**Background**

Our customers buy clocks as wedding, retirement and presentation gifts, and many ask for one that can be moved from room to room without stopping. We need a carriage clock: a small portable striking clock in a glazed metal case with a folding handle. The owner winds it once a week and can hear the last hour again in the dark. We plan 300 a year.

**Goals**

- Runs and strikes for eight days on one winding, also while being carried.
- Keeps time within 5 minutes a week.
- Strikes the hours in full and one blow at each half hour, always with the right count.
- Repeats the last hour whenever the owner asks, with a finger force of 6 N at most.
- Blows slow enough to count: no more than 1.5 a second, with twelve done in 20 seconds.
- Comes apart for cleaning every few years without damage.

**Constraints**

- With the handle folded it fits our presentation box, 100 mm wide, 90 mm deep and 160 mm high inside.
- Mass 2 kg at most. The handle carries 40 N, twice that weight.
- Winding and setting use our stock double-ended key, with square sockets of 3.0 and 1.75 mm. The door opens at least 90 degrees and stays shut while the clock is carried.
- Dry heated rooms with ordinary house dust. Metric threads.
- Works cost no more than €1,500.
- We are a clock and instrument maker with turning, milling, gear cutting, sheet cutting, pressing, spark erosion, heat treatment, plating and polishing. The trade around us supplies castings, mouldings, jewels, springs, escapements, whole movements, glass, leather, engraving and standard hardware.

## Design

**What eight days ask of the springs**

A day's striking is 156 blows for the hours and 24 for the half hours, so eight days need 1,440 blows and 192 hours of going. The handle must carry 40 N; I size it for 50 N.

A pendulum stops when it is carried, so a balance keeps the time.

**Two barrels side by side**

One spring could drive both trains. With the ratios below it would give up 3.1 turns for the time and 2.9 for the strike, 6 in all, and every strike would disturb the force on the balance. Two barrels need about 3 turns each, from the strongest part of the spring.

Each barrel has 84 teeth of module 0.4, about 34 mm over the tips. They stand on 36 mm centres between plates 70 mm wide, which fits the box. The bought spring is 1,000 x 19 x 0.28 mm. It makes about 21 coils wound on the 9 mm core and 13 against the 28.6 mm wall, so about 8 turns are there.

**The time train**

84:12 and 88:10 turn the barrel once in 61.6 hours, so 192 hours take 3.1 turns. From the centre arbor, 80:10, 75:10 and 80:8 give 600:1. With 15 escape teeth that makes 18,000 beats an hour.

Making our own escapement would mean jewelling and poising for only 300 clocks. The price aim decides for a bought jewelled lever platform, 36 x 20 mm, with its own regulator. On the back plate it would save a right-angle drive, but it would take room from the gong and hammer and stand the balance on edge, where an error of poise shows in the rate. I screw it across the top edges of both plates. A contrate wheel with a crown of teeth drives it, and an end screw sets the depth of that mesh.

**A strike that can be asked again**

A count wheel is simpler, but each release moves it on to the next hour, so it can't repeat. I use a rack and snail. A spring throws the rack until its tail meets one of the snail's 12 steps, and the strike then gathers one tooth for each blow.

Each snail step is worth 2.25 degrees of rack, or 0.85 mm at the tail's radius of 21.7 mm. The tail is a 0.25 mm spring blade with a bent tip. If a strike of twelve is left unfinished, the tip springs back over the snail's high wall and the hands go on.

The barrel turns once for 7 x 8.8 x 8 = 493 blows, so 1,440 blows take 2.9 turns. The pin wheel has eight pins and turns the gathering pinion eight times, which gives one blow for each tooth.

A fly, 14.6 x 14.5 mm, turns 56 times a blow and holds the speed by air drag. A light wire in a groove lets it slip on its arbor when the train locks.

**The repeat button**

The button moves 2 mm and lifts the rack hook through two levers. Its blade spring is 4.5 x 0.4 mm with about 25 mm free, near 0.95 N/mm, and presses with 2.6 N at rest and 4.5 N at the end. While the rack is down, a stop stands under the repeat lever, so a second press can't add blows.

**Hands that slip and set**

The cannon pinion sits on the centre arbor under a bowed washer and slips while the hands are set. 15:45 and 12:48 give 12:1. The setting arbor runs through both plates to the door side, so all three key squares are reached from there.

**A case of posts and glass**

Milled from one block, a case of 81 x 90 x 130 mm would start as 8 kg of brass. I use a base, four grooved posts and a cornice, joined by M3 screws, with bevelled glass in the grooves. The mass limit decides the base: hollowing it by 75 x 84 x 17 mm takes out about 0.9 kg.

The door turns on pins in the top and bottom of one edge and opens 120 degrees, clear of the key. A ball catch holds it shut.

The handle could be bent from wire, with grip, collars and tongues soldered on. That puts joints in the load path and handwork in the price, so handle and brackets are investment cast in brass. With 50 N in the middle and no help from the arms, the 4 mm bar at the end of the grip sees 25 N x 17.5 mm = 438 N mm, or 70 MPa. The two 2 mm pins see 4 MPa in double shear.

**Processes at 300 a year**

- **Base, cornice, door:** milled brass, with mouldings that a cutter can reach.
- **Posts:** drawn bar, milled along and tapped at both ends.
- **Plates:** 2.5 mm brass sheet, 27 mm apart, with all holes made in one jig so that the wheel centres agree.
- **Gear wheels:** brass sheet, crossed out, trued and hobbed on the bore. Only the contrate wheel is turned as a cup, and its crown is milled.
- **Pinion arbors:** C45 steel, turned, hobbed, hardened and ground. The leaves stand above the arbor so that the hob runs out.
- **Levers, clicks, ratchets, star wheel:** cut from spring steel sheet. Six levers and the star wheel share one stud size, which saves set-ups.
- **Barrels, pillars, pipes:** turned brass.

Glass, mainsprings, platform, ball catch, screws, washers and standard pins are bought.

**Order of assembly**

1. Fill the barrels, and mount the wheels on their arbors.
2. Stand pillars, trains and barrels on the front plate; lower the back plate and pin it.
3. Fit the winding work, hammer and gong behind, and the strike work and hand gearing in front. The lifting piece goes on before its stud, because its tail drops in behind the cannon pinion's teeth.
4. Fit the platform, dial and hands, and screw the movement to the base.
5. Build the case upside down on the cornice, lower the base with the movement onto the posts, and close the bottom.

Outside the plates, work is pinned, screwed or held by friction, so it comes off for cleaning.

**Check against the brief**

- **Box:** met. 90 wide, 81 deep, 144.8 mm high with the handle folded.
- **Mass:** to be weighed. I aimed at 1,580 g; the pieces add up to an estimated 1,750 g, over my aim but under 2 kg.
- **Eight days:** met in turns, 3.1 and 2.9 of about 8. The balance's swing at the end of the week is to be tested.
- **Running while carried, 5 minutes a week:** to be tested.
- **Right count:** missed at a half hour if the button is pressed in the warning before it; otherwise to be tested on every clock through twelve hours. The count holds while the rack falls no more than about 0.35 of a tooth too deep; some tails may need dressing.
- **Repeat at any time:** missed. In the minutes of warning before each hour and half hour the button gives no sound. Pressed before the half hour, it makes that strike count the hour. A flirt, a sprung lever that trips the rack hook at the hour and half hour itself, must replace the warning before release. The star wheel, which now jumps some minutes before the hour, must then jump just ahead of the flirt, or the button would give the coming hour. The model still has the warning and the early jump, and no flirt yet. The flirt's single blow, the rack's full fall at twelve and the drag on the time train, which may cost the balance some swing, are to be tested.
- **Button force:** estimated 5 N with the lever springs; to be tested.
- **Strike speed:** estimated 1.3 blows a second wound and 0.8 after a week, so twelve take 15 seconds; to be tested.
- **Handle:** met by calculation: 56 MPa at the 40 N asked and 70 MPa at 50 N, where cast CC754S yields at 80 MPa or more.
- **Key:** met. The squares are 0.015 mm under 3 and 1.75 mm, to enter the sockets.
- **Threads:** met, M1.6 to M3.
- **Door:** 120 degrees, met. Its hold when shut rests on a 4.5 N catch spring and is to be tested.
- **Dust:** only the top glass lies on felt. The door leaves slots of 0.3 mm below and 0.4 mm above, and the side and front glasses leave 0.4 mm above. These slots need lips or felt strips that aren't in the model yet. The other joints are just close; to be tested.
- **Cleaning:** the movement comes apart by pins and screws. The barrel caps are pressed in, and opening them again and again is to be tested.
- **Cost:** not costed; quotes and shop times must be added up against the €1,500 before release. The bought platform, cast handle, sheet levers and shared studs serve it.

design.py (build123d, millimetres) builds the pieces and their assembly, and ends with product, the parts list, where each made piece names the folder of its shop programs. Its other words: bodies: what moves as one, the first standing still; joins: how the copies of a body hold; joints: a tree, each at 0 in the pose drawn; flexible: thin and springy; stops: copies that meet at the end of a range; couples: gears, screws, belts and cables; followers: pushed along until they touch; springs: their two ends; order: each copy with the way it comes from, and how far; show: about six seconds of the product at work; pushed: stays until it is moved on; yearly: how many are made in a year; spec: the ratings, loads, sizes and flows of such a product. Part 1 of 3:

FILE: design.py
"""Eight-day carriage clock with rack strike and repeat. The dial faces -x, the door +x."""
from functools import cache
from math import acos, asin, atan2, cos, degrees, dist, pi, radians, sin, sqrt, tan

from build123d import *


def polar(centre, radius, angle):
    return (centre[0] + radius * cos(radians(angle)), centre[1] + radius * sin(radians(angle)))


def bearing(a, b):
    return degrees(atan2(b[1] - a[1], b[0] - a[0]))


def corner(a, b, opposite):
    """The angle of a triangle between its sides a and b."""
    return degrees(acos((a * a + b * b - opposite * opposite) / (2 * a * b)))


def meet(a, from_a, b, from_b):
    """The place at these distances from a and b, to the left of the way from a to b."""
    return polar(a, from_a, bearing(a, b) + corner(from_a, dist(a, b), from_b))


def tight(d):
    """A shaft that is pressed into a reamed hole d."""
    return d + TIGHT.get(d, 0)


O = (0, 0)
UP, DOWN, UPRIGHT = (Align.CENTER, Align.CENTER, Align.MIN), Rot(180, 0, 0), Rot(90, 0, 0)
RUN, SOLDER, SHAKE = 0.05, 0.03, 0.1  # off a running shaft, off a soldered one, end play a side
TOUCH, FIT, UNDER = 0.02, 0.015, 0.015  # between faces at rest, off a square in a broached hole, off the hole for a dowel
TIGHT = {1.2: 0.02, 1.6: 0.02, 2: 0.025, 2.4: 0.02, 4: 0.05}  # on a pressed shaft, by its hole
PITCH, CLEAR = {1.6: 0.35, 2: 0.4, 3: 0.5}, {1.6: 1.7, 2: 2.2, 3: 3.2}  # ISO coarse threads and their clearance holes
HEADS, SUNK_HEAD = {1.6: (3, 1.1), 2: (3.8, 1.4), 3: (5.5, 2)}, 4.2  # ISO 1207, and the countersink for ISO 2009 M2
RELIEF, SLEEVE_BORE = (1.45, 1), 2.1  # behind an M2 thread: diameter, width; round an M2 screw

# Case. Mouldings are set in from the outline of the base.
DEPTH, WIDTH, CORNER = 81, 90, 8
FLOOR, CEILING, CORNICE_H, TOP_T = 20, 119, 8.8, 2
TOP = CEILING + CORNICE_H + TOP_T
OVOLO_IN, OVOLO_TOP, OVOLO_R, RIM_R = 0.4, 18.8, 3, 1
ARCH_H, ARCH_R, FOOT = 2.6, 6, 24.5
HOLLOW_IN, DECK, LEDGE_IN, LEDGE, COVER_T = 3, 3, 2, 4.5, 0.5
COVE_IN, COVE_R, BAND_IN, BAND_Z, BEAD_IN, BEAD_Z, BEAD_R = 3.6, 6, 1.3, 5.1, 0.3, 6.2, (1, 1.5)
COVE_Z = BAND_Z - sqrt(COVE_R ** 2 - (COVE_R - COVE_IN + BAND_IN) ** 2)
TOP_IN, TOP_R = 1.1, 1.5
VAULT, VAULT_R, VAULT_H = 66, 6, 5.8  # room for the balance
OVAL, OVAL_END_R, OVAL_LAP, OVAL_SEAT, OVAL_BEVEL, OVAL_RISE = (53, 64), 23, 1.2, 1.8, 3.7, 2
FLANGE_T, FELT_T = 1.4, 0.5
POST, POST_IN, POST_AXIS, NOSE_R, QUIRK, POST_H = 7.5, 4, 3.5, 4, 0.5, CEILING - FLOOR
POST_X, POST_Y = DEPTH / 2 - POST_IN - POST_AXIS, WIDTH / 2 - POST_IN - POST_AXIS
POSTS = [(i * POST_X, j * POST_Y) for i in (-1, 1) for j in (-1, 1)]
POST_TAP, POST_SINK, BRACKET_SINK, SINK_D = 8, 4, 4.8, 6
PIN_D, STEADY_L, STEADY_IN, STEADY_DEEP = 1, 3, 2.5, 2  # a steady pin in each end keeps a post from turning
PIN_HOLE, STEADY_HOLE = PIN_D - UNDER, PIN_D + RUN
POST_PINS = [(i * (POST_X - STEADY_IN), j * (POST_Y - STEADY_IN)) for i in (-1, 1) for j in (-1, 1)]
GROOVE, GROOVE_LIP, GROOVE_DEEP, DOOR_LIP = 2.2, 1, 1.3, 1
GLASS_T, GLASS_EDGE, BEVEL, GLASS_PLAY = 3, 1.6, 4.4, 0.2
GLASS_IN = POST_AXIS - GROOVE_LIP - GROOVE + RUN
DOOR_X, DOOR_T, DOOR_GAP, STILE, REBATE, REBATE_DEEP, DOOR_R = 32.8, 4, 0.2, 5.5, 1.5, 2.2, 2
DOOR_WASHER = (1.7, 4, 0.3)  # ISO 7089 M1.6: one carries the door, and one holds it down on its catch
DOOR_W, DOOR_H = 2 * (POST_Y + POST_AXIS - POST - DOOR_GAP), POST_H - 2 * DOOR_WASHER[2] - SHAKE
MIDDLE, DOOR_Z = (FLOOR + CEILING) / 2, FLOOR + DOOR_WASHER[2] + DOOR_H / 2
HINGE, CATCH, KNOB_Y = (DOOR_X + DOOR_T / 2, (DOOR_W - DOOR_T) / 2), (DOOR_X + DOOR_T / 2, -26), -31.2
DOOR_PIN, DOOR_PIN_IN, DOOR_SWING, DIMPLE = 1.5, 5, 120, (1.8, 0.5)
DOOR_BEVEL = (1.1, 1.9)  # on the rear posts, across and deep: the open door lies on it, clear of the key
CATCH_D, CATCH_L, CATCH_HOLE, CATCH_STROKE, CATCH_RISE = 3, 7, 2.95, 0.65, 0.58
AT_DIMPLE = (CATCH[1], -DOOR_H / 2, DOOR_T / 2 + 0.2)  # off the ball, which so draws the door shut
STRIP, STRIP_Z, STRIP_HOLES = (50, 6, 0.5), DOOR_H / 2 - 3.4, [(-20, 1.2), (20, 1.2)]
STRIP_SCREWS, STRIP_TAP, KNOB_THREAD = [(x, s * (STRIP_Z + y)) for s in (-1, 1) for x, y in STRIP_HOLES], 2.6, 3.9
KNOB_SLOT = (0.4, 0.7)  # in the tip of its thread: a screwdriver draws the knob tight from inside the door
BRACKETS = [(0, s * POST_Y) for s in (-1, 1)]
BRACKET, NECK, BALL_R, BALL_Z, BRACKET_TAP = (15, 8, 3.4), (6.8, 7.7), 3.8, 10.9, 4.8
SLOT, SLOT_Z, TONGUE, HANDLE_PIN = 2.5, 6.9, 2, 2
HANDLE_L, HANDLE_D, HANDLE_BEND, GRIP_D, GRIP_L, COLLAR_D, COLLAR_X = 26.5, 4, 5, 8, 40, 6.6, 4.7
DROOP, HANDLE_SWING = 5.5, 98.5
BUTTON_X, BUTTON_TRAVEL, STEM_D = -30.2, 2, 1.5
STEM_FOOT, STEM_L, STEM_SEAT, STEM_IN = 1.8, TOP + BUTTON_TRAVEL - CEILING - VAULT_H, 1.2, 2
# The button's blade runs along the vault from its screw; it presses with 2.6 N at rest and 4.5 N at the end
LEAF_W, LEAF_T, LEAF_R, LEAF_FREE, AT_LEAF = 4.5, 0.4, 1.6, 8, (BUTTON_X, 27)
LEAF = [(x, -z - LEAF_T / 2) for x, z in ((-2.5, 0), (3, 0), (5.3, 2.3), (25.8, STEM_FOOT))]

# Frame of the movement. Places are (y, z), and angles run anticlockwise as seen from the door.
PLATE_W, PLATE_T, FRONT, GAP = 70, 2.5, -14, 27
BACK, FACE, REAR = FRONT + GAP, FRONT - PLATE_T, FRONT + GAP + PLATE_T
PILLAR_Y, PILLAR_D, FLARE_D, SPIGOT = 30.5, 6.8, 8.4, 4
CROSS_PIN, CROSS_HOLE, HAND_PIN, HAND_HOLE = (1, 6), 1.08, (0.6, 4), 0.65  # ISO 2339 taper pins, driven into these holes until they wedge
ARBOR_PIN, ARBOR_HOLE, NOSE, PAST = (0.6, 3), 0.63, 1.4, 1.2  # work outside the plates lifts off squares, which stand past it for a taper pin
PLATE_CORNER = (4, 1)  # the top corners fall away under the cornice
UPPER_PILLARS, LOWER_PILLARS = ([(s * PILLAR_Y, z) for s in (-1, 1)] for z in (113, FLOOR + 4.4))
MOVEMENT_SCREWS = [(FRONT + GAP / 2, s * PILLAR_Y) for s in (-1, 1)]  # 0.15 N m: they draw the edges of the plates down on the base
BASE_HOLES = {**dict.fromkeys(POSTS + MOVEMENT_SCREWS, CLEAR[3]), **dict.fromkeys(POST_PINS, STEADY_HOLE),
              HINGE: DOOR_PIN + RUN, CATCH: CATCH_HOLE, O: 2}
DIAL_FEET = [(y, z) for z in (33, 106.3) for y in (-30, 30)]
FOOT_L, FOOT_D, FOOT_SPIGOT, FOOT_TAP = 11.2, 4.7, 3, 4
DIAL, DIAL_T, FALSE_T, FALSE_OPENING = (66, 98), 0.6, 0.8, 43
DIAL_X = FACE - FOOT_L - FALSE_T - DIAL_T
CHAPTER_R, MINUTE_TICK, HOUR_TICK, ENGRAVED = 29.5, (2, 0.45), (7, 0.9), 0.3
PLATFORM_T, PLATFORM_Y, EDGE_TAP = 1.5, (-5, 5), 3.1
PLATFORM_SCREWS = [(x, y) for x in (FRONT - PLATE_T / 2, BACK + PLATE_T / 2) for y in PLATFORM_Y]

# Trains, as (teeth, module). A barrel turns once in 61.6 hours, or in 493 blows.
SHIFT, BACKLASH, LEAF_TIP = 0.4, 0.08, 0.8
BARREL, BARREL_PINION, SECOND, PINION = (84, 0.4), (12, 0.4), (88, 0.3), (10, 0.3)
CENTRE, THIRD, CONTRATE, ESCAPE = (80, 0.3), (75, 0.3), (80, 0.25), (8, 0.25)  # 600 : 1, for 18,000 beats an hour
PIN_WHEEL, GATHERING, WARNING, FLY_PINION = (80, 0.3), (70, 0.3), (64, 0.3), (8, 0.3)  # the fly turns 56 times a blow
CANNON, MINUTE, MINUTE_PINION, HOUR = (15, 0.5), (45, 0.5), (12, 0.5), (48, 0.5)  # 12 : 1


def apart(wheel, pinion):
    return (wheel[0] + pinion[0]) * wheel[1] / 2


BARRELS = AT_TIME_BARREL, AT_STRIKE_BARREL = (-18, 53), (18, 53)
AT_CENTRE, AT_CONTRATE = (0, 77), (0, 101)
AT_TIME_SECOND = meet(AT_TIME_BARREL, apart(BARREL, BARREL_PINION), AT_CENTRE, apart(SECOND, PINION))
AT_THIRD = meet(AT_CENTRE, apart(CENTRE, PINION), AT_CONTRATE, apart(THIRD, PINION))
AT_MINUTE = polar(AT_CENTRE, apart(MINUTE, CANNON), -90)
AT_STRIKE_SECOND = polar(AT_STRIKE_BARREL, apart(BARREL, BARREL_PINION), 81)
AT_PIN = polar(AT_STRIKE_SECOND, apart(SECOND, PINION), 90)
AT_GATHERING = polar(AT_PIN, apart(PIN_WHEEL, PINION), 126)
AT_WARNING = polar(AT_GATHERING, apart(GATHERING, PINION), 75)
AT_FLY = polar(AT_WARNING, apart(WARNING, FLY_PINION), 169)
AT_HAMMER = polar(AT_PIN, 14.7, 45)
FINE, STOUT, HEAVY, CENTRE_HOLE, NOSE_HOLE, MINUTE_HOLE, BARREL_HOLE = 1, 1.2, 1.5, 2, 2, 2.5, 4  # pivot holes
PIVOTS = {AT_TIME_SECOND: HEAVY, AT_STRIKE_SECOND: HEAVY, AT_THIRD: FINE, AT_CONTRATE: FINE, AT_FLY: FINE, AT_PIN: HEAVY,
          AT_GATHERING: STOUT, AT_WARNING: STOUT, AT_HAMMER: HEAVY, AT_MINUTE: MINUTE_HOLE}
FRONT_PIVOTS, BACK_PIVOTS = {**PIVOTS, AT_GATHERING: NOSE_HOLE, AT_WARNING: NOSE_HOLE}, {**PIVOTS, AT_HAMMER: NOSE_HOLE}
OIL_SINK = 0.8  # wider than the hole
LIGHT, MEDIUM, THICK, SMALL_SEAT, LARGE_SEAT = 1.6, 2, 2.4, 2.5, 3.5  # arbors and seats
WHEEL_T, SECOND_T, COLLET_L, RIVET = 0.8, 1.2, 4.4, (0.6, 0.15)
FRONT_PINION, REAR_PINION, END_PINION, SECOND_PINION = (-12.5, -8.5), (7, 11), (9.6, 12.6), (5, 11.2)
CENTRE_X, THIRD_X, CONTRATE_X, PIN_X, GATHERING_X, WARNING_X, FLY_X, TAIL_X = -12.1, 9.2, -5.2, -9.6, 12.2, -12.3, -3.7, -8
CROWN_D, CROWN_H, CROWN_RIM, CROWN_DEEP = 20.8, 3, 0.8, 0.62
CROWN_OPENINGS = (SMALL_SEAT / 2 + 1.4, CROWN_D / 2 - CROWN_RIM - 0.6, 0.9)
CROWN_X = CONTRATE_X + WHEEL_T - CROWN_H
ESCAPE_X, BALANCE_X = CROWN_X + 0.2 - ESCAPE[0] * ESCAPE[1] / 2, 2.5
# The fly holds the strike to about 1.3 blows a second. Its crease lies on the arbor, with the vanes set back to balance it;
# a wire that presses in a groove drives it, and slips at 0.06 N mm when the train locks
FLY_R, FLY_H, FLY_T, FLY_CREASE, FLY_BACK, FLY_SLOT, FLY_GROOVE = 7.3, 14.5, 0.3, 55, 0.15, (3, 1.2, 0.5), (1.15, 0.5)
FLY_APEX = (LIGHT + FLY_T) / 2 / cos(radians(FLY_CREASE))
FLY_KNEE = (FLY_APEX + FLY_BACK) / tan(radians(FLY_CREASE))
FLY = [(-FLY_R, -FLY_BACK), (-FLY_KNEE, -FLY_BACK), (0, FLY_APEX), (FLY_KNEE, -FLY_BACK), (FLY_R, -FLY_BACK)]
FLY_WIRE, FLY_WIRE_BEND, FLY_FREE = 0.2, 0.5, 6
FLY_UNDER, FLY_OVER = -(FLY_GROOVE[0] + FLY_WIRE) / 2, (FLY_T + FLY_WIRE) / 2 - FLY_BACK
FLY_SPRING = [(s * x, y) for s in (-1, 1) for x, y in ((2.6, FLY_UNDER), (3.4, FLY_OVER), (4.6, FLY_OVER))[::s]]

# Barrels and winding
BARREL_X, BARREL_L, BARREL_D, TEETH_W = -13.6, 23.8, 30.6, 3.6
BARREL_BORE, CAP_D, END_T, JOURNAL, CORE_D, HOOK_D, HOOK_DEEP = 28.6, 29.2, 1.5, 5, 9, 2, 2.5
HOOK_HEAD, HOOK_NECK, HOOK_LIP, HOOK_SEAT, EYE_D = 3, 0.4, 0.5, 2, 3.2  # the head passes the spring's eye
HOOK_RIVET, HOOK_SINK = 1.6, 2.5  # the barrel's hook is riveted flush in a countersink
MAINSPRING_T, MAINSPRING_W, MAINSPRING_L, COILS = 0.28, 19, 1000, 17
HOOK_X = BARREL_X + BARREL_L / 2
WINDING_SQUARE, SETTING_SQUARE, SETTING_L, SQUARE_END = 3, 1.75, 6, 26  # for a double-ended clock key of 3 and 1.75
RATCHET_R, RATCHET_ROOT, RATCHET_TEETH, STEEL_T, BLADE_T = 7.5, 6.5, 24, 1.5, 0.8
CLICKS = [(y - 10, z - 7.4) for y, z in BARRELS]
CLICK_SPRINGS, BLADE_TIP = [(y + 12, z - 12) for y, z in BARRELS], (-17.5, 2.95)
COCK_W, COCK_L, COCK_RISE, COCK_HOLES = 9.5, PLATE_W / 2 - AT_STRIKE_BARREL[0], 22, (7.5, 13.5)
COCK_FOOT, COCK_STEP, COCK_H, COCK_SCREW, STRAP_HOLE, STRAP_L, UNDERCUT = 1.8, 1.7, 3.7, 14, 4.5, 11, 8.2
BARREL_COCK_SCREWS = [polar(b, r, a) for b, a in zip(BARRELS, (180 - COCK_RISE, COCK_RISE)) for r in COCK_HOLES]
RATCHET_COCK_SCREWS = [polar(b, COCK_SCREW, a) for b, a in zip(BARRELS, (180, 0))]
END_COCK_T, END_COCK_SCREW, END_SCREW_L = 2, polar(AT_CONTRATE, 5, 90), 2.5

# Work under the dial: the back face of each layer, the studs, and the time that the hands show
RACK_T, LEVER_T, HAND_T = 1.2, 1, 0.5
RACK_X, STAR_X, LIFTER_X, MINUTE_X, HOUR_X = (FACE - d for d in (1.3, 3, 4.8, 6.5, 7.7))
PALLET_X, MINUTE_BOSS = STAR_X + STEEL_T, 1.5
HOUR_HAND_X, MINUTE_HAND_X, CENTRE_TIP = DIAL_X - 0.6, DIAL_X - 1.6, DIAL_X - 3.8
WASHER_R, WASHER_T, WASHER_H, WASHER_PRELOAD = 4, 0.15, 0.5, 0.3
HAND_PIN_X = MINUTE_HAND_X - HAND_T - WASHER_H - HAND_HOLE / 2
AT_RACK, AT_STAR, AT_JUMPER, AT_HOOK, AT_LIFTER, AT_REPEAT, AT_BLOCKER = STUDS = (
    (-26, 92), (-17.5, 72), (-21, 108), (14.5, 73), (27, 67), (11, 115.5), (-6.7, 109.2))
STUD_D, PIPE_L, LEVER_SEAT, HUB_R, CANNON_BORE, PIPE_D, HOUR_PIPE = 3, 7.4, 4, 3, 1.65, 3.5, 4.5
STUD_L, CLICK_BUSH_L = PIPE_L + 2 * SHAKE, STEEL_T + 2 * SHAKE
HAND_SEAT, HAND_SQUARE, DISC_SQUARE, DISC_SEAT, CANNON_END = 5.5, 2.5, 3, FACE - STAR_X + RACK_T, FACE - MINUTE_HAND_X + HAND_T - SHAKE
# The tips of the collet's four jaws spring over a band on the hour pipe: the hand turns on it, and pulls off with about 4 N
HAND_COLLET_L, JAW_L, JAW_T, JAW_SLIT, JAW_BAND, JAW_GRIP = 4.6, 3.3, 0.4, 1, 1.2, 0.04
CANNON_TEETH, MINUTE_TEETH = (FACE - MINUTE_X - 0.2, FACE - MINUTE_X + WHEEL_T + 0.2), (WHEEL_T, WHEEL_T + 1.6)
# The minute pinion is centred on a round nose of the setting arbor, and a taper pin through its hub drives it
SETTING_NOSE, MINUTE_END, HUB_HOLE = 2, MINUTE_TEETH[1] + 2.2, 0.7
SETTING_PIN_X = MINUTE_X - (MINUTE_TEETH[1] + MINUTE_END) / 2
GATHERING_TIP, WARNING_TIP, SETTING_TIP = STAR_X - RACK_T - PAST, PALLET_X - RACK_T - PAST, MINUTE_X - MINUTE_END
HOURS, MINUTES = 3, 40
MINUTE_ANGLE, HOUR_ANGLE = 90 + 6 * MINUTES, 90 + 30 * HOURS + MINUTES / 2

# Rack and snail: the pallet lifts the fourth tooth above the hook by 1.4 pitches, and the hook keeps one
RACK_PITCH, RACK_TEETH, RACK_DEEP, PALLET_R, PALLET_IN, FINGER_R, FINGER_HUB = 2.25, 16, 0.8, 2.4, 0.42, 5.7, 1.6
RACK_R = dist(AT_RACK, AT_GATHERING) - PALLET_R + PALLET_IN
RACK_END = bearing(AT_RACK, AT_GATHERING) - 3.5 * RACK_PITCH
RACK_TOP, RACK_FALL = RACK_END + RACK_TEETH * RACK_PITCH, 12.3 * RACK_PITCH
TAIL_R, TAIL_REST = dist(AT_RACK, AT_STAR), 36.5
# The rack's tail is a blade behind the snail. Its bent tip falls on the steps, and springs back over the wall between twelve and one
TAIL_T, TAIL_BEND, TAIL_W, TAIL_TIP, TAIL_WAY = 0.25, 1, (2.2, 1.2), 1.25, bearing(AT_RACK, AT_STAR) + TAIL_REST
TAIL = [(-6, TAIL_T / 2), (TAIL_R - 1, TAIL_T / 2), (TAIL_R - 1 + TAIL_TIP, TAIL_T / 2 - TAIL_TIP)]
SNAIL_BOSS, RACK_STEADY, SNAIL_STEADY, SNAIL_ANGLE = 0.4, (4.2, 90), (5, 90), 30 - 30 * HOURS  # steady pins time tail to rack and snail to star
STAR_R, STAR_ROOT, STAR_ANGLE = 10.5, 7.3, bearing(AT_STAR, AT_CENTRE) + 13
# Hook, lifting piece and repeat lever: the hook's pin locks the train, the lifting piece's pin holds it at warning
BEAK, BEAK_IN = polar(AT_RACK, RACK_R, RACK_END), 5.7
LOCK_R, WARNING_R, REPEAT_PIN_D = 5.15, 6.7, 1.5
REPEAT_PIN_HOLE = REPEAT_PIN_D - UNDER
# The repeat pin is riveted in its lever against a long collar, which bears the finger while the repeat stop is in
REPEAT_PIN_L, REPEAT_COLLAR, REPEAT_HEAD = 10, (3, 4.5), (2.4, 0.6)
AT_LOCK = meet(AT_GATHERING, LOCK_R, AT_HOOK, sqrt(dist(AT_HOOK, AT_GATHERING) ** 2 - LOCK_R ** 2))
LOCK_ANGLE = bearing(AT_GATHERING, AT_LOCK) + degrees(asin((PIN_D / 2 + TOUCH) / LOCK_R))
AT_DETENT = meet(AT_LIFTER, sqrt(dist(AT_LIFTER, AT_WARNING) ** 2 - WARNING_R ** 2), AT_WARNING, WARNING_R)
AT_PUSH, AT_TOE, AT_LIFT = (0, CEILING + VAULT_H - STEM_FOOT - REPEAT_PIN_D / 2 - TOUCH), (3.7, 95.5), (13.4, 88)
HOOK_KNEE, LIFTER_Y, LIFTER_Z, ARM_W = (AT_LIFT[0] + 1.75, 90.3), 6.9, 80, 2.4
# Banking pins in the plate: hook and lifting piece rest on theirs, and the rack's stops it just past twelve
HOOK_BANK = polar(polar(AT_LOCK, 3.2, bearing(AT_LOCK, HOOK_KNEE)), (ARM_W + PIN_D) / 2, bearing(AT_LOCK, HOOK_KNEE) - 90)
RACK_BANK = polar(polar(AT_RACK, RACK_R - 1.5, RACK_END - RACK_FALL), PIN_D / 2, RACK_END - RACK_FALL - 90)
LIFTER_BANK = (11.2, LIFTER_Z - 1 - REPEAT_PIN_D / 2)
# The gathered rack holds the repeat stop out by a pin; until it is gathered again, the stop's nose stands under a lug of the repeat lever
AT_FEELER = polar(polar(AT_RACK, RACK_R - 1.7, RACK_TOP), PIN_D / 2 + TOUCH, RACK_TOP + 90)

LUG_R, LUG_STEP, LUG_ANGLE, BLOCKER_TAIL, BLOCKER_FALL = 15.2, 1.1, 160, 160, 7.4
LIFTING_PINS, FINGER_ANGLE = [polar(O, 6, -38), polar(O, 4.85, 140)], 142  # the outer pin lets the rack fall; the inner one frees one blow
DISC_R, LIFTER_TIP = 7.2, 3.4

# Hammer and gong: the stem meets its stop, and bends on for the gap to let the head strike and spring clear
HAMMER_PINS, HAMMER_PIN_R, HAMMER_TAIL, TAIL_ANGLE, HAMMER_LIFT = 8, 10.2, 5.8, 207, 20
GONG, GONG_X, GONG_R, GONG_STEP, GONG_HALF_TURNS, GONG_Z = (1, 2), 20.3, 31.5, 1.5, 5, 55
BLOCK, AT_BLOCK, BLOCK_SCREWS, GONG_IN = (9, 14.5, 7.5), (-28.5, 98), [(1, -3.5), (1, 3.5)], 6
GONG_STEM = AT_BLOCK[1] - BLOCK[1] / 2 + GONG_IN - 0.6 - GONG_Z
GONG_SLOT = (-GONG_R - AT_BLOCK[0], GONG[0] + 0.1, GONG_X - REAR)  # place, width, floor
STEM_X, STEM_W, STEM_T, HEAD_D, HEAD_T, HEAD_SEAT, HEAD_GAP = 19.8, 0.8, 0.8, 7, 3, 2.5, 0.6
AT_HEAD = polar((GONG_STEP, GONG_Z), GONG_R - GONG_STEP + GONG[0] / 2 + HEAD_GAP + HEAD_D / 2, 95)  # the gap is trimmed by bending the stem
STEM_ANGLE, HAMMER_TIP = bearing(AT_HAMMER, AT_HEAD), STEM_X + STEM_T + PAST
AT_STOP = polar(polar(AT_HAMMER, 7, STEM_ANGLE), (STEM_W + REPEAT_PIN_D) / 2, STEM_ANGLE + 90)
# Wire springs: where the upright leg stands, a few tenths into its lever, and which way the wire runs to it.
# Their preload is set by turning the eye under its screw
WIRE, WIRE_L, WIRE_EYE, WIRE_LEG, WIRE_BEND = 0.4, 16, 1.1, 5.8, 1
WIRE_SPRINGS = {"hook": ((13.4, 65.5), 80), "lifter": ((24.3, 77.6), -100), "repeat": ((17, 116.4), 176), "jumper": ((-31.8, 95), 90),
                "blocker": (polar(polar(AT_BLOCKER, 3.8, BLOCKER_TAIL), 0.65, BLOCKER_TAIL + 90), BLOCKER_TAIL - 180)}
# Rack and hammer swing far, and take longer wires, which are bent further than they sit and press with 0.2 N
LONG_L, LONG_FREE = 26, 10
RACK_SPRING = (polar(polar(AT_RACK, 4.5, 8), (ARM_W + WIRE) / 2 - 0.1, 98), 212)
HAMMER_SPRING = (polar(polar(AT_HAMMER, 4.5, STEM_ANGLE), (STEM_W + WIRE) / 2 - 0.1, STEM_ANGLE - 90), STEM_ANGLE - 180)


def spring_screw(leg, angle, side=-1, length=WIRE_L):
    return polar(polar(leg, -length, angle), side * WIRE_EYE, angle + 90)


FRONT_SPRING_SCREWS = [*[spring_screw(*s) for s in WIRE_SPRINGS.values()], spring_screw(*RACK_SPRING, -1, LONG_L)]
HAMMER_SCREW = spring_screw(*HAMMER_SPRING, 1, LONG_L)
FRONT_TAPPED = {**dict.fromkeys([*STUDS, *BARREL_COCK_SCREWS], 2), **dict.fromkeys(FRONT_SPRING_SCREWS, 1.6)}
GONG_SCREWS = [(AT_BLOCK[0] + y, AT_BLOCK[1] + z) for y, z in BLOCK_SCREWS]
BACK_TAPPED = {**dict.fromkeys([*CLICKS, *CLICK_SPRINGS, *RATCHET_COCK_SCREWS, *GONG_SCREWS, END_COCK_SCREW], 2), HAMMER_SCREW: 1.6}
FRONT_REAMED = {**dict.fromkeys(UPPER_PILLARS + LOWER_PILLARS, SPIGOT), **dict.fromkeys(DIAL_FEET, FOOT_SPIGOT), AT_CENTRE: CENTRE_HOLE,
                HOOK_BANK: PIN_HOLE, RACK_BANK: PIN_HOLE, LIFTER_BANK: REPEAT_PIN_HOLE}
BACK_REAMED = {**dict.fromkeys(UPPER_PILLARS + LOWER_PILLARS, SPIGOT), **dict.fromkeys(BARRELS, BARREL_HOLE), AT_CENTRE: HEAVY, AT_STOP: REPEAT_PIN_HOLE}


# Features that many pieces share. Each works in the builder that is open, or returns its shape.

def stepped(start, *steps, bore=0):
    """A turned shape along z: from start, each (diameter, up to)."""
    points = [(bore / 2, start)]
    for d, to in steps:
        points += [(d / 2, points[-1][1]), (d / 2, to)]
    with BuildSketch(Plane.XZ) as half:
        Polygon(*points, (bore / 2, points[-1][1]), align=None)
    revolve(half.sketch, Axis.Z)


def bore(at, along, d, depth):
    with Locations(Plane(at, z_dir=along)):
        Cylinder(d / 2, depth, align=UP, mode=Mode.SUBTRACT)


def tapped(at, along, d, depth):
    bore(at, along, d, depth)
    bore(at, along, d - PITCH[d], depth + 1.6 * PITCH[d])


def sink(at, along, d):
    with Locations(Plane(at, z_dir=along)):
        Cone(d / 2, 0, d / 2, align=UP, mode=Mode.SUBTRACT)


def holes(d, *places):
    with Locations(*places):
        Circle(d / 2, mode=Mode.SUBTRACT)


def disc(r, *places):
    with Locations(*places):
        Circle(r)


def link(width, *points):
    """A round-ended bar through the points."""
    for a, b in zip(points, points[1:]):
        with Locations(polar(a, dist(a, b) / 2, bearing(a, b))):
            SlotCenterToCenter(dist(a, b), width, bearing(a, b))


def flat(outline, thickness, pivot=O):
    """A piece of sheet, with its origin on the pivot."""
    with BuildPart() as piece:
        extrude(outline.sketch.translate((-pivot[0], -pivot[1])), thickness, dir=(0, 0, 1))
    return piece.part


def outline(inset):
    with BuildSketch() as plan:
        RectangleRounded(DEPTH - 2 * inset, WIDTH - 2 * inset, CORNER - inset)
    return plan.sketch


def oval(grow=0):
    """The four-centre oval of the top glass."""
    a, b, r = OVAL[0] / 2 + grow, OVAL[1] / 2 + grow, OVAL_END_R + grow
    side = (a * a + (b - r) ** 2 - r * r) / (2 * (a - r))
    x, y = polar((a - side, 0), side, bearing((a - side, 0), (0, b - r)))
    with BuildSketch() as plan:
        with BuildLine():
            for s in (-1, 1):
                ThreePointArc((s * x, -y), (s * a, 0), (s * x, y))
                ThreePointArc((-x, s * y), (0, s * b), (x, s * y))
        make_face()
    return plan.sketch


def layer(plan, z0, z1, mode=Mode.ADD):
    extrude(plan.translate((0, 0, z0)), z1 - z0, dir=(0, 0, 1), mode=mode)


def square(across, z0, z1):
    """Four flats on a shaft."""
    with BuildSketch() as waste:
        Circle(across)
        Rectangle(across - FIT, across - FIT, mode=Mode.SUBTRACT)
    layer(waste.sketch, min(z0, z1), max(z0, z1), Mode.SUBTRACT)


def pinned_square(across, shoulder, face):
    """The seat of a piece that lies between the shoulder and a taper pin on its face."""
    way = 1 if face > shoulder else -1
    square(across, shoulder, face + way * PAST)
    bore((-across, 0, face + way * ARBOR_HOLE / 2), (1, 0, 0), ARBOR_HOLE, 2 * across)


def square_hole(across):
    Rectangle(across, across, mode=Mode.SUBTRACT)


def bent(points, thickness, radius):
    """The edge view of a strip whose middle runs through the points."""
    with BuildSketch() as edge:
        with BuildLine():
            FilletPolyline(*points, radius=radius + thickness / 2)
        trace(line_width=thickness)
    return edge.sketch


@cache
def gear(size, shift, backlash=0, addendum=1):
    """The outline of a gear, with a tooth on +x."""
    n, module = size
    angle, tip = radians(20), module * (n / 2 + addendum + shift)
    root, base = tip - module * (addendum + 1.25), module * n / 2 * cos(angle)

    def flank(r, side):
        roll = acos(min(1, base / r))
        half = (pi / 2 + 2 * shift * tan(angle) - backlash / module) / n + tan(angle) - angle - tan(roll) + roll
        return polar(O, r, side * degrees(half))

    with BuildLine() as tooth:
        rise = ThreePointArc(*[flank(r, -1) for r in (root, (root + tip) / 2, tip)])
        fall = ThreePointArc(*[flank(r, 1) for r in (tip, (root + tip) / 2, root)])
        Line(rise @ 1, fall @ 0)
        Line(fall @ 1, (rise @ 0).rotate(Axis.Z, 360 / n))
    return Face(Wire([edge.rotate(Axis.Z, 360 * k / n) for k in range(n) for edge in tooth.edges()]))


def crossings(hub, rim, fillet_r=0.5):
    """The four openings between a wheel's spokes."""
    with BuildSketch() as openings:
        Circle(rim)
        Circle(hub, mode=Mode.SUBTRACT)
        for angle in (0, 90):
            Rectangle(3 * rim, 1.3, angle, mode=Mode.SUBTRACT)
        fillet(openings.vertices(), fillet_r)
    return openings.sketch


# Case

def make_base():
    with BuildPart() as base:
        layer(outline(OVOLO_IN), 0, OVOLO_TOP)
        fillet(base.edges().group_by(Axis.Z)[-1], OVOLO_R)
        layer(outline(0), 0, OVOLO_TOP - OVOLO_R)
        layer(outline(OVOLO_IN + OVOLO_R), OVOLO_TOP, FLOOR)
        fillet(base.edges().group_by(Axis.Z)[-1], RIM_R)
        layer(outline(HOLLOW_IN), 0, FLOOR - DECK, Mode.SUBTRACT)
        layer(outline(LEDGE_IN), 0, LEDGE, Mode.SUBTRACT)
        for plane, length in ((Plane.XZ, DEPTH), (Plane.YZ, WIDTH)):  # arches between the feet
            with BuildSketch(plane), Locations((0, ARCH_H - ARCH_R)):
                SlotCenterToCenter(length - 2 * FOOT, 2 * ARCH_R)
            extrude(amount=WIDTH, both=True, mode=Mode.SUBTRACT)
        for place, d in BASE_HOLES.items():
            bore((*place, FLOOR), (0, 0, -1), d, DECK)
    return base.part


def make_bottom_cover():
    with BuildSketch() as cover:
        add(outline(LEDGE_IN + 0.2))
        holes(CLEAR[2], O)
    return flat(cover, COVER_T)


def tube(hole, d, length):
    with BuildPart() as piece:
        stepped(0, (d, length), bore=hole)
    return piece.part


def make_cover_spacer():
    return tube(CLEAR[2], 5, FLOOR - DECK - LEDGE)


def post(door):
    """The origin is on the screws' axis, the nose toward +x +y."""
    inner, groove = POST_AXIS - POST, POST_AXIS - GROOVE_LIP - GROOVE / 2
    with BuildPart() as piece:
        with BuildSketch() as section:
            with Locations((inner, inner)):
                Rectangle(POST, POST, align=Align.MIN)
            fillet(section.vertices().sort_by_distance((POST, POST, 0))[0], NOSE_R)
            with Locations((POST_AXIS - NOSE_R, POST_AXIS), (POST_AXIS, POST_AXIS - NOSE_R)):
                RegularPolygon(QUIRK, 4, mode=Mode.SUBTRACT)
            with Locations((inner, groove)):
                Rectangle(2 * GROOVE_DEEP, GROOVE, mode=Mode.SUBTRACT)
            if door:  # the lip that the door shuts on
                with Locations((inner, inner - DOOR_LIP)):
                    Rectangle(DOOR_X - POST_X - inner, DOOR_LIP, align=Align.MIN)
                Polygon((POST_AXIS, inner), (POST_AXIS, inner + DOOR_BEVEL[0]), (POST_AXIS - DOOR_BEVEL[1], inner), align=None, mode=Mode.SUBTRACT)
            else:
                with Locations((groove, inner)):
                    Rectangle(GROOVE, 2 * GROOVE_DEEP, mode=Mode.SUBTRACT)
        extrude(amount=POST_H / 2, both=True)
        for s in (-1, 1):
            tapped((0, 0, s * POST_H / 2), (0, 0, -s), 3, POST_TAP)
            bore((-STEADY_IN, -STEADY_IN, s * POST_H / 2), (0, 0, -s), PIN_HOLE, STEADY_DEEP)
    return piece.part


def make_front_post():
    return post(door=False)


def make_rear_post():
    return post(door=True)


def make_cornice():
    with BuildPart() as cornice:
        layer(outline(BAND_IN), 0, BEAD_Z)
        with BuildSketch(Plane.XZ), Locations((DEPTH / 2 - COVE_IN + COVE_R, COVE_Z)):
            Circle(COVE_R)
            Rectangle(2 * COVE_R, COVE_R, align=(Align.CENTER, Align.MAX))
            with Locations((3 - COVE_R, 0)):
                Rectangle(2 * COVE_R, 3 * COVE_R, align=(Align.MIN, Align.CENTER), mode=Mode.SUBTRACT)
        sweep(path=outline(0).wire(), mode=Mode.SUBTRACT)
        with BuildPart() as rim:
            layer(outline(BEAD_IN), BEAD_Z, CORNICE_H)
            for end, radius in zip((0, -1), BEAD_R):
                fillet(rim.edges().group_by(Axis.Z)[end], radius)
        with BuildSketch():
            RectangleRounded(VAULT, VAULT, VAULT_R)
        extrude(amount=VAULT_H, mode=Mode.SUBTRACT)
        layer(oval(-OVAL_LAP), 0, CORNICE_H, Mode.SUBTRACT)
        layer(oval(OVAL_LAP), CORNICE_H - OVAL_SEAT, CORNICE_H, Mode.SUBTRACT)
        for place in POSTS:
            with Locations((*place, CORNICE_H)):
                CounterBoreHole(CLEAR[3] / 2, SINK_D / 2, POST_SINK)
        for place in BRACKETS:
            with Locations(Plane((*place, 0), z_dir=(0, 0, -1))):
                CounterBoreHole(CLEAR[3] / 2, SINK_D / 2, BRACKET_SINK)
        for place in POST_PINS:
            bore((*place, 0), (0, 0, 1), STEADY_HOLE, STEADY_DEEP)
        bore((*HINGE, 0), (0, 0, 1), DOOR_PIN + RUN, DECK + 0.5)
        bore((*AT_LEAF, 0), (0, 0, 1), 2, CORNICE_H)
        bore((BUTTON_X, 0, 0), (0, 0, 1), STEM_D + 0.1, CORNICE_H)
    return cornice.part


def make_top_plate():
    with BuildPart() as top:
        layer(outline(TOP_IN), 0, TOP_T)
        fillet(top.edges().group_by(Axis.Z)[-1], TOP_R)
        layer(oval(), 0, TOP_T, Mode.SUBTRACT)
        for place in BRACKETS:
            bore((*place, 0), (0, 0, 1), CLEAR[3], TOP_T)
        bore((BUTTON_X, 0, 0), (0, 0, 1), STEM_D + 0.1, TOP_T)
    return top.part


def pane(width, height, radius=0.1):
    """Bevelled glass, flat side down."""
    with BuildPart() as glass:
        Box(width, height, GLASS_T, align=UP)
        chamfer(glass.edges().group_by(Axis.Z)[-1], BEVEL, GLASS_T - GLASS_EDGE, reference=glass.faces().sort_by(Axis.Z)[-1])
        with BuildSketch():
            RectangleRounded(width, height, radius)
        extrude(amount=GLASS_T, mode=Mode.INTERSECT)
    return glass.part


def make_side_glass():
    return pane(2 * (POST_X + POST_AXIS - POST + GROOVE_DEEP - GLASS_PLAY), POST_H - 2 * GLASS_PLAY)


def make_front_glass():
    return pane(2 * (POST_Y + POST_AXIS - POST + GROOVE_DEEP - GLASS_PLAY), POST_H - 2 * GLASS_PLAY)


def make_door_glass():
    return pane(DOOR_W - 2 * (STILE - REBATE + GLASS_PLAY), DOOR_H - 2 * (STILE - REBATE + GLASS_PLAY), DOOR_R)


def make_top_glass():
    with BuildPart() as glass:
        layer(oval(OVAL_LAP - 0.2), -FLANGE_T, 0)  # the flange under the top plate
        layer(oval(-0.2), 0, TOP_T)
        loft([oval(-0.2).translate((0, 0, TOP_T)).face(), oval(-OVAL_BEVEL).translate((0, 0, TOP_T + OVAL_RISE)).face()])
    return glass.part


def make_glass_felt():  # presses the top glass against the top plate
    with BuildSketch() as felt:
        add(oval(OVAL_LAP - 0.2))
        add(oval(-OVAL_LAP), mode=Mode.SUBTRACT)
    return flat(felt, FELT_T)


def make_door():
    """Inner face down, hinge edge toward +x."""
    with BuildPart() as door:
        Box(DOOR_W, DOOR_H, DOOR_T, align=UP)
        fillet(door.edges().filter_by(Axis.Y).group_by(Axis.X)[-1], DOOR_T / 2 - 0.01)
        for margin, depth in ((STILE, DOOR_T), (STILE - REBATE, REBATE_DEEP)):
            with BuildSketch():
                RectangleRounded(DOOR_W - 2 * margin, DOOR_H - 2 * margin, DOOR_R)
            extrude(amount=depth, mode=Mode.SUBTRACT)
        bore((KNOB_Y, 0, 0), (0, 0, 1), 2, DOOR_T)
        for place in STRIP_SCREWS:
            tapped((*place, 0), (0, 0, 1), 1.6, STRIP_TAP)
        for s in (-1, 1):
            bore((HINGE[1], s * DOOR_H / 2, DOOR_T / 2), (0, -s, 0), DOOR_PIN - UNDER, DOOR_PIN_IN + 0.5)
        bore(AT_DIMPLE, (0, 1, 0), *DIMPLE)
    return door.part


def make_glazing_strip():
    with BuildSketch() as strip:
        RectangleRounded(*STRIP[:2], 1)
        holes(CLEAR[1.6], *STRIP_HOLES)
    return flat(strip, STRIP[2])


def mushroom(d, rim, height):
    """A domed head whose flat underside is at z = rim."""
    with BuildSketch(Plane.XZ) as half:
        with BuildLine():
            Polyline((0, height), (0, rim), (d / 2, rim), (d / 2, rim + 0.4))
            TangentArc((0, height), (d / 2, rim + 0.4), tangent=(1, 0))
        make_face()
    revolve(half.sketch, Axis.Z)


def make_knob():
    with BuildPart() as knob:
        stepped(-KNOB_THREAD, (2, -RELIEF[1]), (RELIEF[0], 0), (2.8, 1.3))
        mushroom(6.4, 1.3, 3.1)
        with Locations((0, 0, -KNOB_THREAD)):
            Box(3, *KNOB_SLOT, align=UP, mode=Mode.SUBTRACT)
    return knob.part


def make_bracket(cast=False):
    length, width, shoulder = BRACKET
    with BuildPart() as bracket:
        with BuildSketch(Plane.XZ):
            with BuildLine():
                Polyline((-length / 2, shoulder), (-length / 2, 0), (length / 2, 0), (length / 2, shoulder))
                for s in (-1, 1):
                    RadiusArc((s * length / 2, shoulder), (s * NECK[0] / 2, NECK[1]), s * 5.5)
                SagittaArc((-NECK[0] / 2, NECK[1]), (NECK[0] / 2, NECK[1]), -0.6)
            make_face()
        extrude(amount=width / 2, both=True)
        stepped(SLOT_Z, (5.5, BALL_Z - 1))
        with Locations((0, 0, BALL_Z)):
            Sphere(BALL_R)
        if not cast:
            with Locations((0, 0, SLOT_Z)):
                Box(length, SLOT, BALL_Z, align=UP, mode=Mode.SUBTRACT)
            bore((0, -width / 2, BALL_Z), (0, 1, 0), HANDLE_PIN - UNDER, width)
            tapped((0, 0, 0), (0, 0, 1), 3, BRACKET_TAP)
    return bracket.part


def make_handle(cast=False):
    """The pivots lie on y, the arms point along +x."""
    heel = (BALL_Z - SLOT_Z - 3.4 * sin(radians(DROOP))) / cos(radians(DROOP))
    with BuildPart() as handle:
        with BuildLine() as bow:
            FilletPolyline((COLLAR_X, -POST_Y), (HANDLE_L, -POST_Y), (HANDLE_L, POST_Y), (COLLAR_X, POST_Y), radius=HANDLE_BEND)
        with BuildSketch(Plane(bow.line @ 0, z_dir=(1, 0, 0))):
            Circle(HANDLE_D / 2)
        sweep()
        with BuildSketch() as grip, Locations((HANDLE_L, 0)):
            Rectangle(GRIP_D / 2, GRIP_L, align=(Align.MIN, Align.CENTER))
            fillet(grip.vertices().group_by(Axis.X)[-1], 0.8)
        revolve(axis=Axis((HANDLE_L, 0, 0), (0, 1, 0)))
        for _, y in BRACKETS:
            with BuildSketch() as collar:
                with Locations((COLLAR_X, y)):
                    Rectangle(1.1, COLLAR_D / 2, align=(Align.CENTER, Align.MIN))
                fillet(collar.vertices().group_by(Axis.Y)[-1], 0.5)
                Polygon((COLLAR_X, y), (COLLAR_X + 1.8, y), (COLLAR_X + 1.8, y + 1.9), (COLLAR_X, y + 2.8), align=None)
            revolve(axis=Axis((0, y, 0), (1, 0, 0)))
            with BuildSketch(Plane.XZ.offset(-y)):  # the tongue: its heel stops the handle lying, its tooth upright
                Circle(BALL_R)
                Polygon((0, -heel), (3.4, -heel), (COLLAR_X, -2.4), (COLLAR_X, 2.2), (0, 2.2), align=None)
                Polygon((-BALL_R, 0), (-2, 2.4), (-3.1, 3.8), (-BALL_R, 3.5), align=None)
            extrude(amount=TONGUE / 2, both=True)
            if not cast:
                bore((0, y - TONGUE, 0), (0, 1, 0), HANDLE_PIN + 0.1, 2 * TONGUE)
    return handle.part


def make_button():
    with BuildPart() as button:
        stepped(0, (3.2, 1.7))
        mushroom(6.6, 1.7, 3.1)
        bore((0, 0, 0), (0, 0, 1), STEM_SEAT, STEM_IN + 0.6)
    return button.part


def make_button_stem():
    with BuildPart() as stem:
        stepped(-STEM_FOOT, (5, 0), (STEM_D, STEM_L), (tight(STEM_SEAT), STEM_L + STEM_IN))
    return stem.part

def make_button_spring():
    with BuildPart() as spring:
        extrude(Plane.XZ * bent(LEAF, LEAF_T, LEAF_R), LEAF_W / 2, both=True)
        bore((0, 0, 0), (0, 0, -1), CLEAR[2], LEAF_T)
    return spring.part

# Frame

def plate(pivots, reamed, threaded, outside, clear=()):
    side = [(PLATE_W / 2, FLOOR), (PLATE_W / 2, CEILING - PLATE_CORNER[1]), (PLATE_W / 2 - PLATE_CORNER[0], CEILING)]
    with BuildPart() as piece:
        with BuildSketch():
            Polygon(*side, *[(-y, z) for y, z in side[::-1]], align=None)
            for place, d in {**pivots, **reamed, **threaded, **dict.fromkeys(clear, BARREL_HOLE + 0.3)}.items():
                holes(d, place)
        extrude(amount=PLATE_T)
        for place, d in pivots.items():
            sink((*place, outside), (0, 0, -1 if outside else 1), d + OIL_SINK)
        for y in PLATFORM_Y:
            tapped((y, CEILING, PLATE_T / 2), (0, -1, 0), 1.6, EDGE_TAP)
    return piece.part


def make_front_plate():
    return plate(FRONT_PIVOTS, FRONT_REAMED, FRONT_TAPPED, 0, BARRELS)


def make_back_plate():
    return plate(BACK_PIVOTS, BACK_REAMED, BACK_TAPPED, PLATE_T)


def bead(d, z):
    with Locations((0, 0, z)):
        Torus(d / 2 - 0.15, 0.45)


def make_pillar():
    with BuildPart() as pillar:
        stepped(-PLATE_T, (tight(SPIGOT), 0), (PILLAR_D, GAP), (SPIGOT - RUN, GAP + PLATE_T + 2.8))
        fillet(pillar.edges().sort_by(Axis.Z)[-1], 1.5)
        for z, way in ((0, 1), (GAP, -1)):
            with Locations(Plane((0, 0, z), z_dir=(0, 0, way))):
                Cone(FLARE_D / 2, PILLAR_D / 2, 4.3, align=UP)
            bead(PILLAR_D, z + way * 5)
        bore((-SPIGOT, 0, GAP + PLATE_T + CROSS_HOLE / 2), (1, 0, 0), CROSS_HOLE, 2 * SPIGOT)
    return pillar.part


def make_lower_pillar():
    with BuildPart() as pillar:
        add(make_pillar())
        bore((0, -PILLAR_D, GAP / 2), (0, 1, 0), 3, 2 * PILLAR_D)
    return pillar.part


def make_dial_foot():
    with BuildPart() as foot:
        stepped(-FOOT_L, (FOOT_D, 0), (FOOT_SPIGOT - RUN, PLATE_T + 2.2))
        fillet(foot.edges().sort_by(Axis.Z)[-1], 1)
        bead(FOOT_D, -7)
        bore((-FOOT_D, 0, PLATE_T + CROSS_HOLE / 2), (1, 0, 0), CROSS_HOLE, 2 * FOOT_D)
        tapped((0, 0, -FOOT_L), (0, 0, 1), 2, FOOT_TAP)
    return foot.part


def dial_plan(opening):
    with BuildSketch() as plan:
        with Locations((0, MIDDLE)):
            Rectangle(*DIAL)
        holes(CLEAR[2], *DIAL_FEET)
        holes(opening, AT_CENTRE)
    return plan


def make_false_plate():
    return flat(dial_plan(FALSE_OPENING), FALSE_T, AT_CENTRE)


def make_dial():
    with BuildPart() as dial:
        add(flat(dial_plan(HAND_SEAT + 1.5), DIAL_T, AT_CENTRE))
        with BuildSketch(Plane.XY.offset(DIAL_T)):
            for count, tick in ((60, MINUTE_TICK), (12, HOUR_TICK)):
                with PolarLocations(CHAPTER_R, count):
                    Rectangle(*tick, align=(Align.MAX, Align.CENTER))
        extrude(amount=-ENGRAVED, mode=Mode.SUBTRACT)
    return dial.part


def make_hour_hand():
    with BuildSketch() as hand:
        Circle(4)
        link(1, O, (14, 0))
        disc(2.2, (14.5, 0))
        Polygon((15.5, -1.9), (21, -0.2), (21, 0.2), (15.5, 1.9), align=None)
        holes(HAND_SEAT, O)
    return flat(hand, HAND_T)


def make_minute_hand():
    with BuildSketch() as hand:
        Circle(WASHER_R + 0.2)
        Polygon((0, -0.5), (9, -0.8), (29, -0.2), (29, 0.2), (9, 0.8), (0, 0.5), align=None)
        square_hole(HAND_SQUARE)
    return flat(hand, HAND_T)


# Barrels and winding. Arbors are drawn along z, with their lengths measured as the product's x.

def make_barrel():
    with BuildPart() as barrel:
        stepped(0, (BARREL_D, BARREL_L), bore=JOURNAL)
        layer(gear(BARREL, -SHIFT, BACKLASH), BARREL_L - TEETH_W, BARREL_L)
        for d, depth in ((JOURNAL, BARREL_L), (BARREL_BORE, BARREL_L - END_T), (CAP_D, END_T)):
            bore((0, 0, 0), (0, 0, 1), d, depth)
        bore((0, 0, BARREL_L / 2), (1, 0, 0), HOOK_RIVET, BARREL_D)
        sink((BARREL_D / 2, 0, BARREL_L / 2), (-1, 0, 0), HOOK_SINK)
    return barrel.part


def make_barrel_cap():
    with BuildPart() as cap:
        stepped(0, (CAP_D + 0.08, END_T), bore=JOURNAL)
    return cap.part


def make_barrel_arbor():
    core = BARREL_L / 2 - END_T - RUN
    with BuildPart() as arbor:
        stepped(FACE - PLATE_T, (BARREL_HOLE - RUN, FRONT + SHAKE), (JOURNAL - RUN, HOOK_X - core), (CORE_D, HOOK_X + core),
                (JOURNAL - RUN, BACK - SHAKE), (BARREL_HOLE - RUN, REAR + SHAKE), (BARREL_HOLE - 0.2, SQUARE_END))
        square(WINDING_SQUARE, REAR + SHAKE, SQUARE_END)
        bore((CORE_D / 2, 0, HOOK_X), (-1, 0, 0), HOOK_D, HOOK_DEEP)
    return arbor.part


def make_arbor_hook():
    with BuildPart() as hook:
        stepped(-HOOK_SEAT, (tight(HOOK_D), HOOK_NECK), (HOOK_HEAD, HOOK_NECK + HOOK_LIP))
    return hook.part


def make_barrel_hook(blank=False):
    wall, sunk, spread = (BARREL_D - BARREL_BORE) / 2, (HOOK_SINK - HOOK_RIVET) / 2, HOOK_SINK / HOOK_RIVET
    with BuildPart() as hook:
        stepped(-wall - blank * sunk * (spread ** 2 + spread - 2) / 3, (HOOK_RIVET - FIT, 0), (HOOK_D, HOOK_NECK), (HOOK_HEAD, HOOK_NECK + HOOK_LIP))
        if not blank:
            with Locations((0, 0, -wall)):
                Cone((HOOK_SINK - FIT) / 2, (HOOK_RIVET - FIT) / 2, sunk, align=UP)
    return hook.part


def make_mainspring():  # part wound, with an eye at each end
    first, last = CORE_D / 2 + 0.2, BARREL_BORE / 2 - 0.2
    radii = [first, first, *[first + 1.1 + (last - first - 2.2) * k / (2 * COILS - 4) for k in range(2 * COILS - 3)], last, last]
    with BuildPart() as spring:
        with BuildSketch():
            with BuildLine():
                for side in (-MAINSPRING_T / 2, MAINSPRING_T / 2):
                    CenterArc(O, first + side, 0, 40)
                    for k, (a, b) in enumerate(zip(radii, radii[1:])):
                        CenterArc(((a - b) / 2 * (-1) ** k, 0), (a + b) / 2 + side, 180 * k, -180)
                    CenterArc(O, last + side, 0, -15)
                for r, angle in ((first, 40), (last, -15)):
                    Line(polar(O, r - MAINSPRING_T / 2, angle), polar(O, r + MAINSPRING_T / 2, angle))
            make_face()
        extrude(amount=MAINSPRING_W / 2, both=True)
        for r, way in ((first, -1), (last, 1)):  # the end of each eye bears on its hook
            bore((r - 0.8, way * (EYE_D - HOOK_D - SHAKE) / 2, 0), (1, 0, 0), EYE_D, 1.1)
    return spring.part


def make_barrel_cock():
    with BuildSketch() as cock:
        end = polar(O, COCK_L / cos(radians(COCK_RISE)), COCK_RISE)
        Circle(3.8)
        Polygon(polar(O, 3.8, COCK_RISE - 90), (end[0], end[1] - COCK_W / 2), (end[0], end[1] + COCK_W / 2), polar(O, 3.8, COCK_RISE + 90), align=None)
        holes(BARREL_HOLE, O)
        holes(CLEAR[2], *[polar(O, r, COCK_RISE) for r in COCK_HOLES])
    return flat(cock, PLATE_T)


def make_ratchet():
    step = 360 / RATCHET_TEETH
    with BuildSketch() as ratchet:
        Polygon(*[polar(O, r, k * step + a) for k in range(RATCHET_TEETH) for r, a in ((RATCHET_ROOT, 0), (RATCHET_R, 0), (RATCHET_R, 1.5))], align=None)
        square_hole(WINDING_SQUARE)
    return flat(ratchet, STEEL_T)


def make_ratchet_cock():
    with BuildPart() as cock:
        with BuildSketch():
            Circle(COCK_W / 2)
            Rectangle(COCK_L, COCK_W, align=(Align.MIN, Align.CENTER))
            holes(STRAP_HOLE, O)
            holes(CLEAR[2], (COCK_SCREW, 0))
        extrude(amount=COCK_H)
        with Locations((UNDERCUT, 0, 0)):
            Box(COCK_L, COCK_W, COCK_STEP, align=(Align.MAX, Align.CENTER, Align.MIN), mode=Mode.SUBTRACT)
        with Locations((STRAP_L, 0, COCK_FOOT)):
            Box(COCK_L, COCK_W, COCK_H, align=(Align.MIN, Align.CENTER, Align.MIN), mode=Mode.SUBTRACT)
    return cock.part


def make_click():
    with BuildSketch() as click:
        Circle(2.5)
        Polygon((0, -1.8), (9.95, -1.6), (9.95, 0.7), (9.6, 0.7), (8, -0.25), (0, 0.8), align=None)  # its end bears flat on a tooth
        holes(STUD_D, O)
    return flat(click, STEEL_T)


def make_click_spring():  # its tip is drawn into the click by its preload
    with BuildSketch() as spring:
        Circle(2.2)
        link(0.5, (-1.5, 0), (-17, 1.2), BLADE_TIP)
        holes(CLEAR[2], O)
    return flat(spring, BLADE_T)


def make_click_bush():
    return tube(SLEEVE_BORE, STUD_D - RUN, CLICK_BUSH_L)


# Arbors and wheels

def arbor(d, front_hole, rear_hole, pinion=None, at=None, start=FACE + 3 * SHAKE, end=REAR - 3 * SHAKE):
    stepped(start, (front_hole - RUN, FRONT + SHAKE), (d, BACK - SHAKE), (rear_hole - RUN, end))
    if pinion:
        layer(gear(pinion, SHIFT, addendum=LEAF_TIP), *at)


def make_second_arbor():
    with BuildPart() as piece:
        arbor(tight(MEDIUM), HEAVY, HEAVY, BARREL_PINION, SECOND_PINION)
    return piece.part


def make_centre_arbor():
    with BuildPart() as piece:
        arbor(tight(THICK), CENTRE_HOLE, HEAVY, PINION, END_PINION, FACE - 2 * SHAKE)
        stepped(CENTRE_TIP, (CANNON_BORE - RUN, FACE))
        bore((-THICK, 0, HAND_PIN_X), (1, 0, 0), HAND_HOLE, 2 * THICK)
    return piece.part


def make_train_arbor():
    with BuildPart() as piece:
        arbor(tight(LIGHT), FINE, FINE, PINION, FRONT_PINION)
    return piece.part


def make_contrate_arbor():
    with BuildPart() as piece:
        arbor(tight(LIGHT), FINE, FINE, PINION, REAR_PINION, end=REAR)  # out to the end screw
    return piece.part


def make_pin_arbor():
    with BuildPart() as piece:
        arbor(tight(THICK), HEAVY, HEAVY, PINION, END_PINION)
    return piece.part
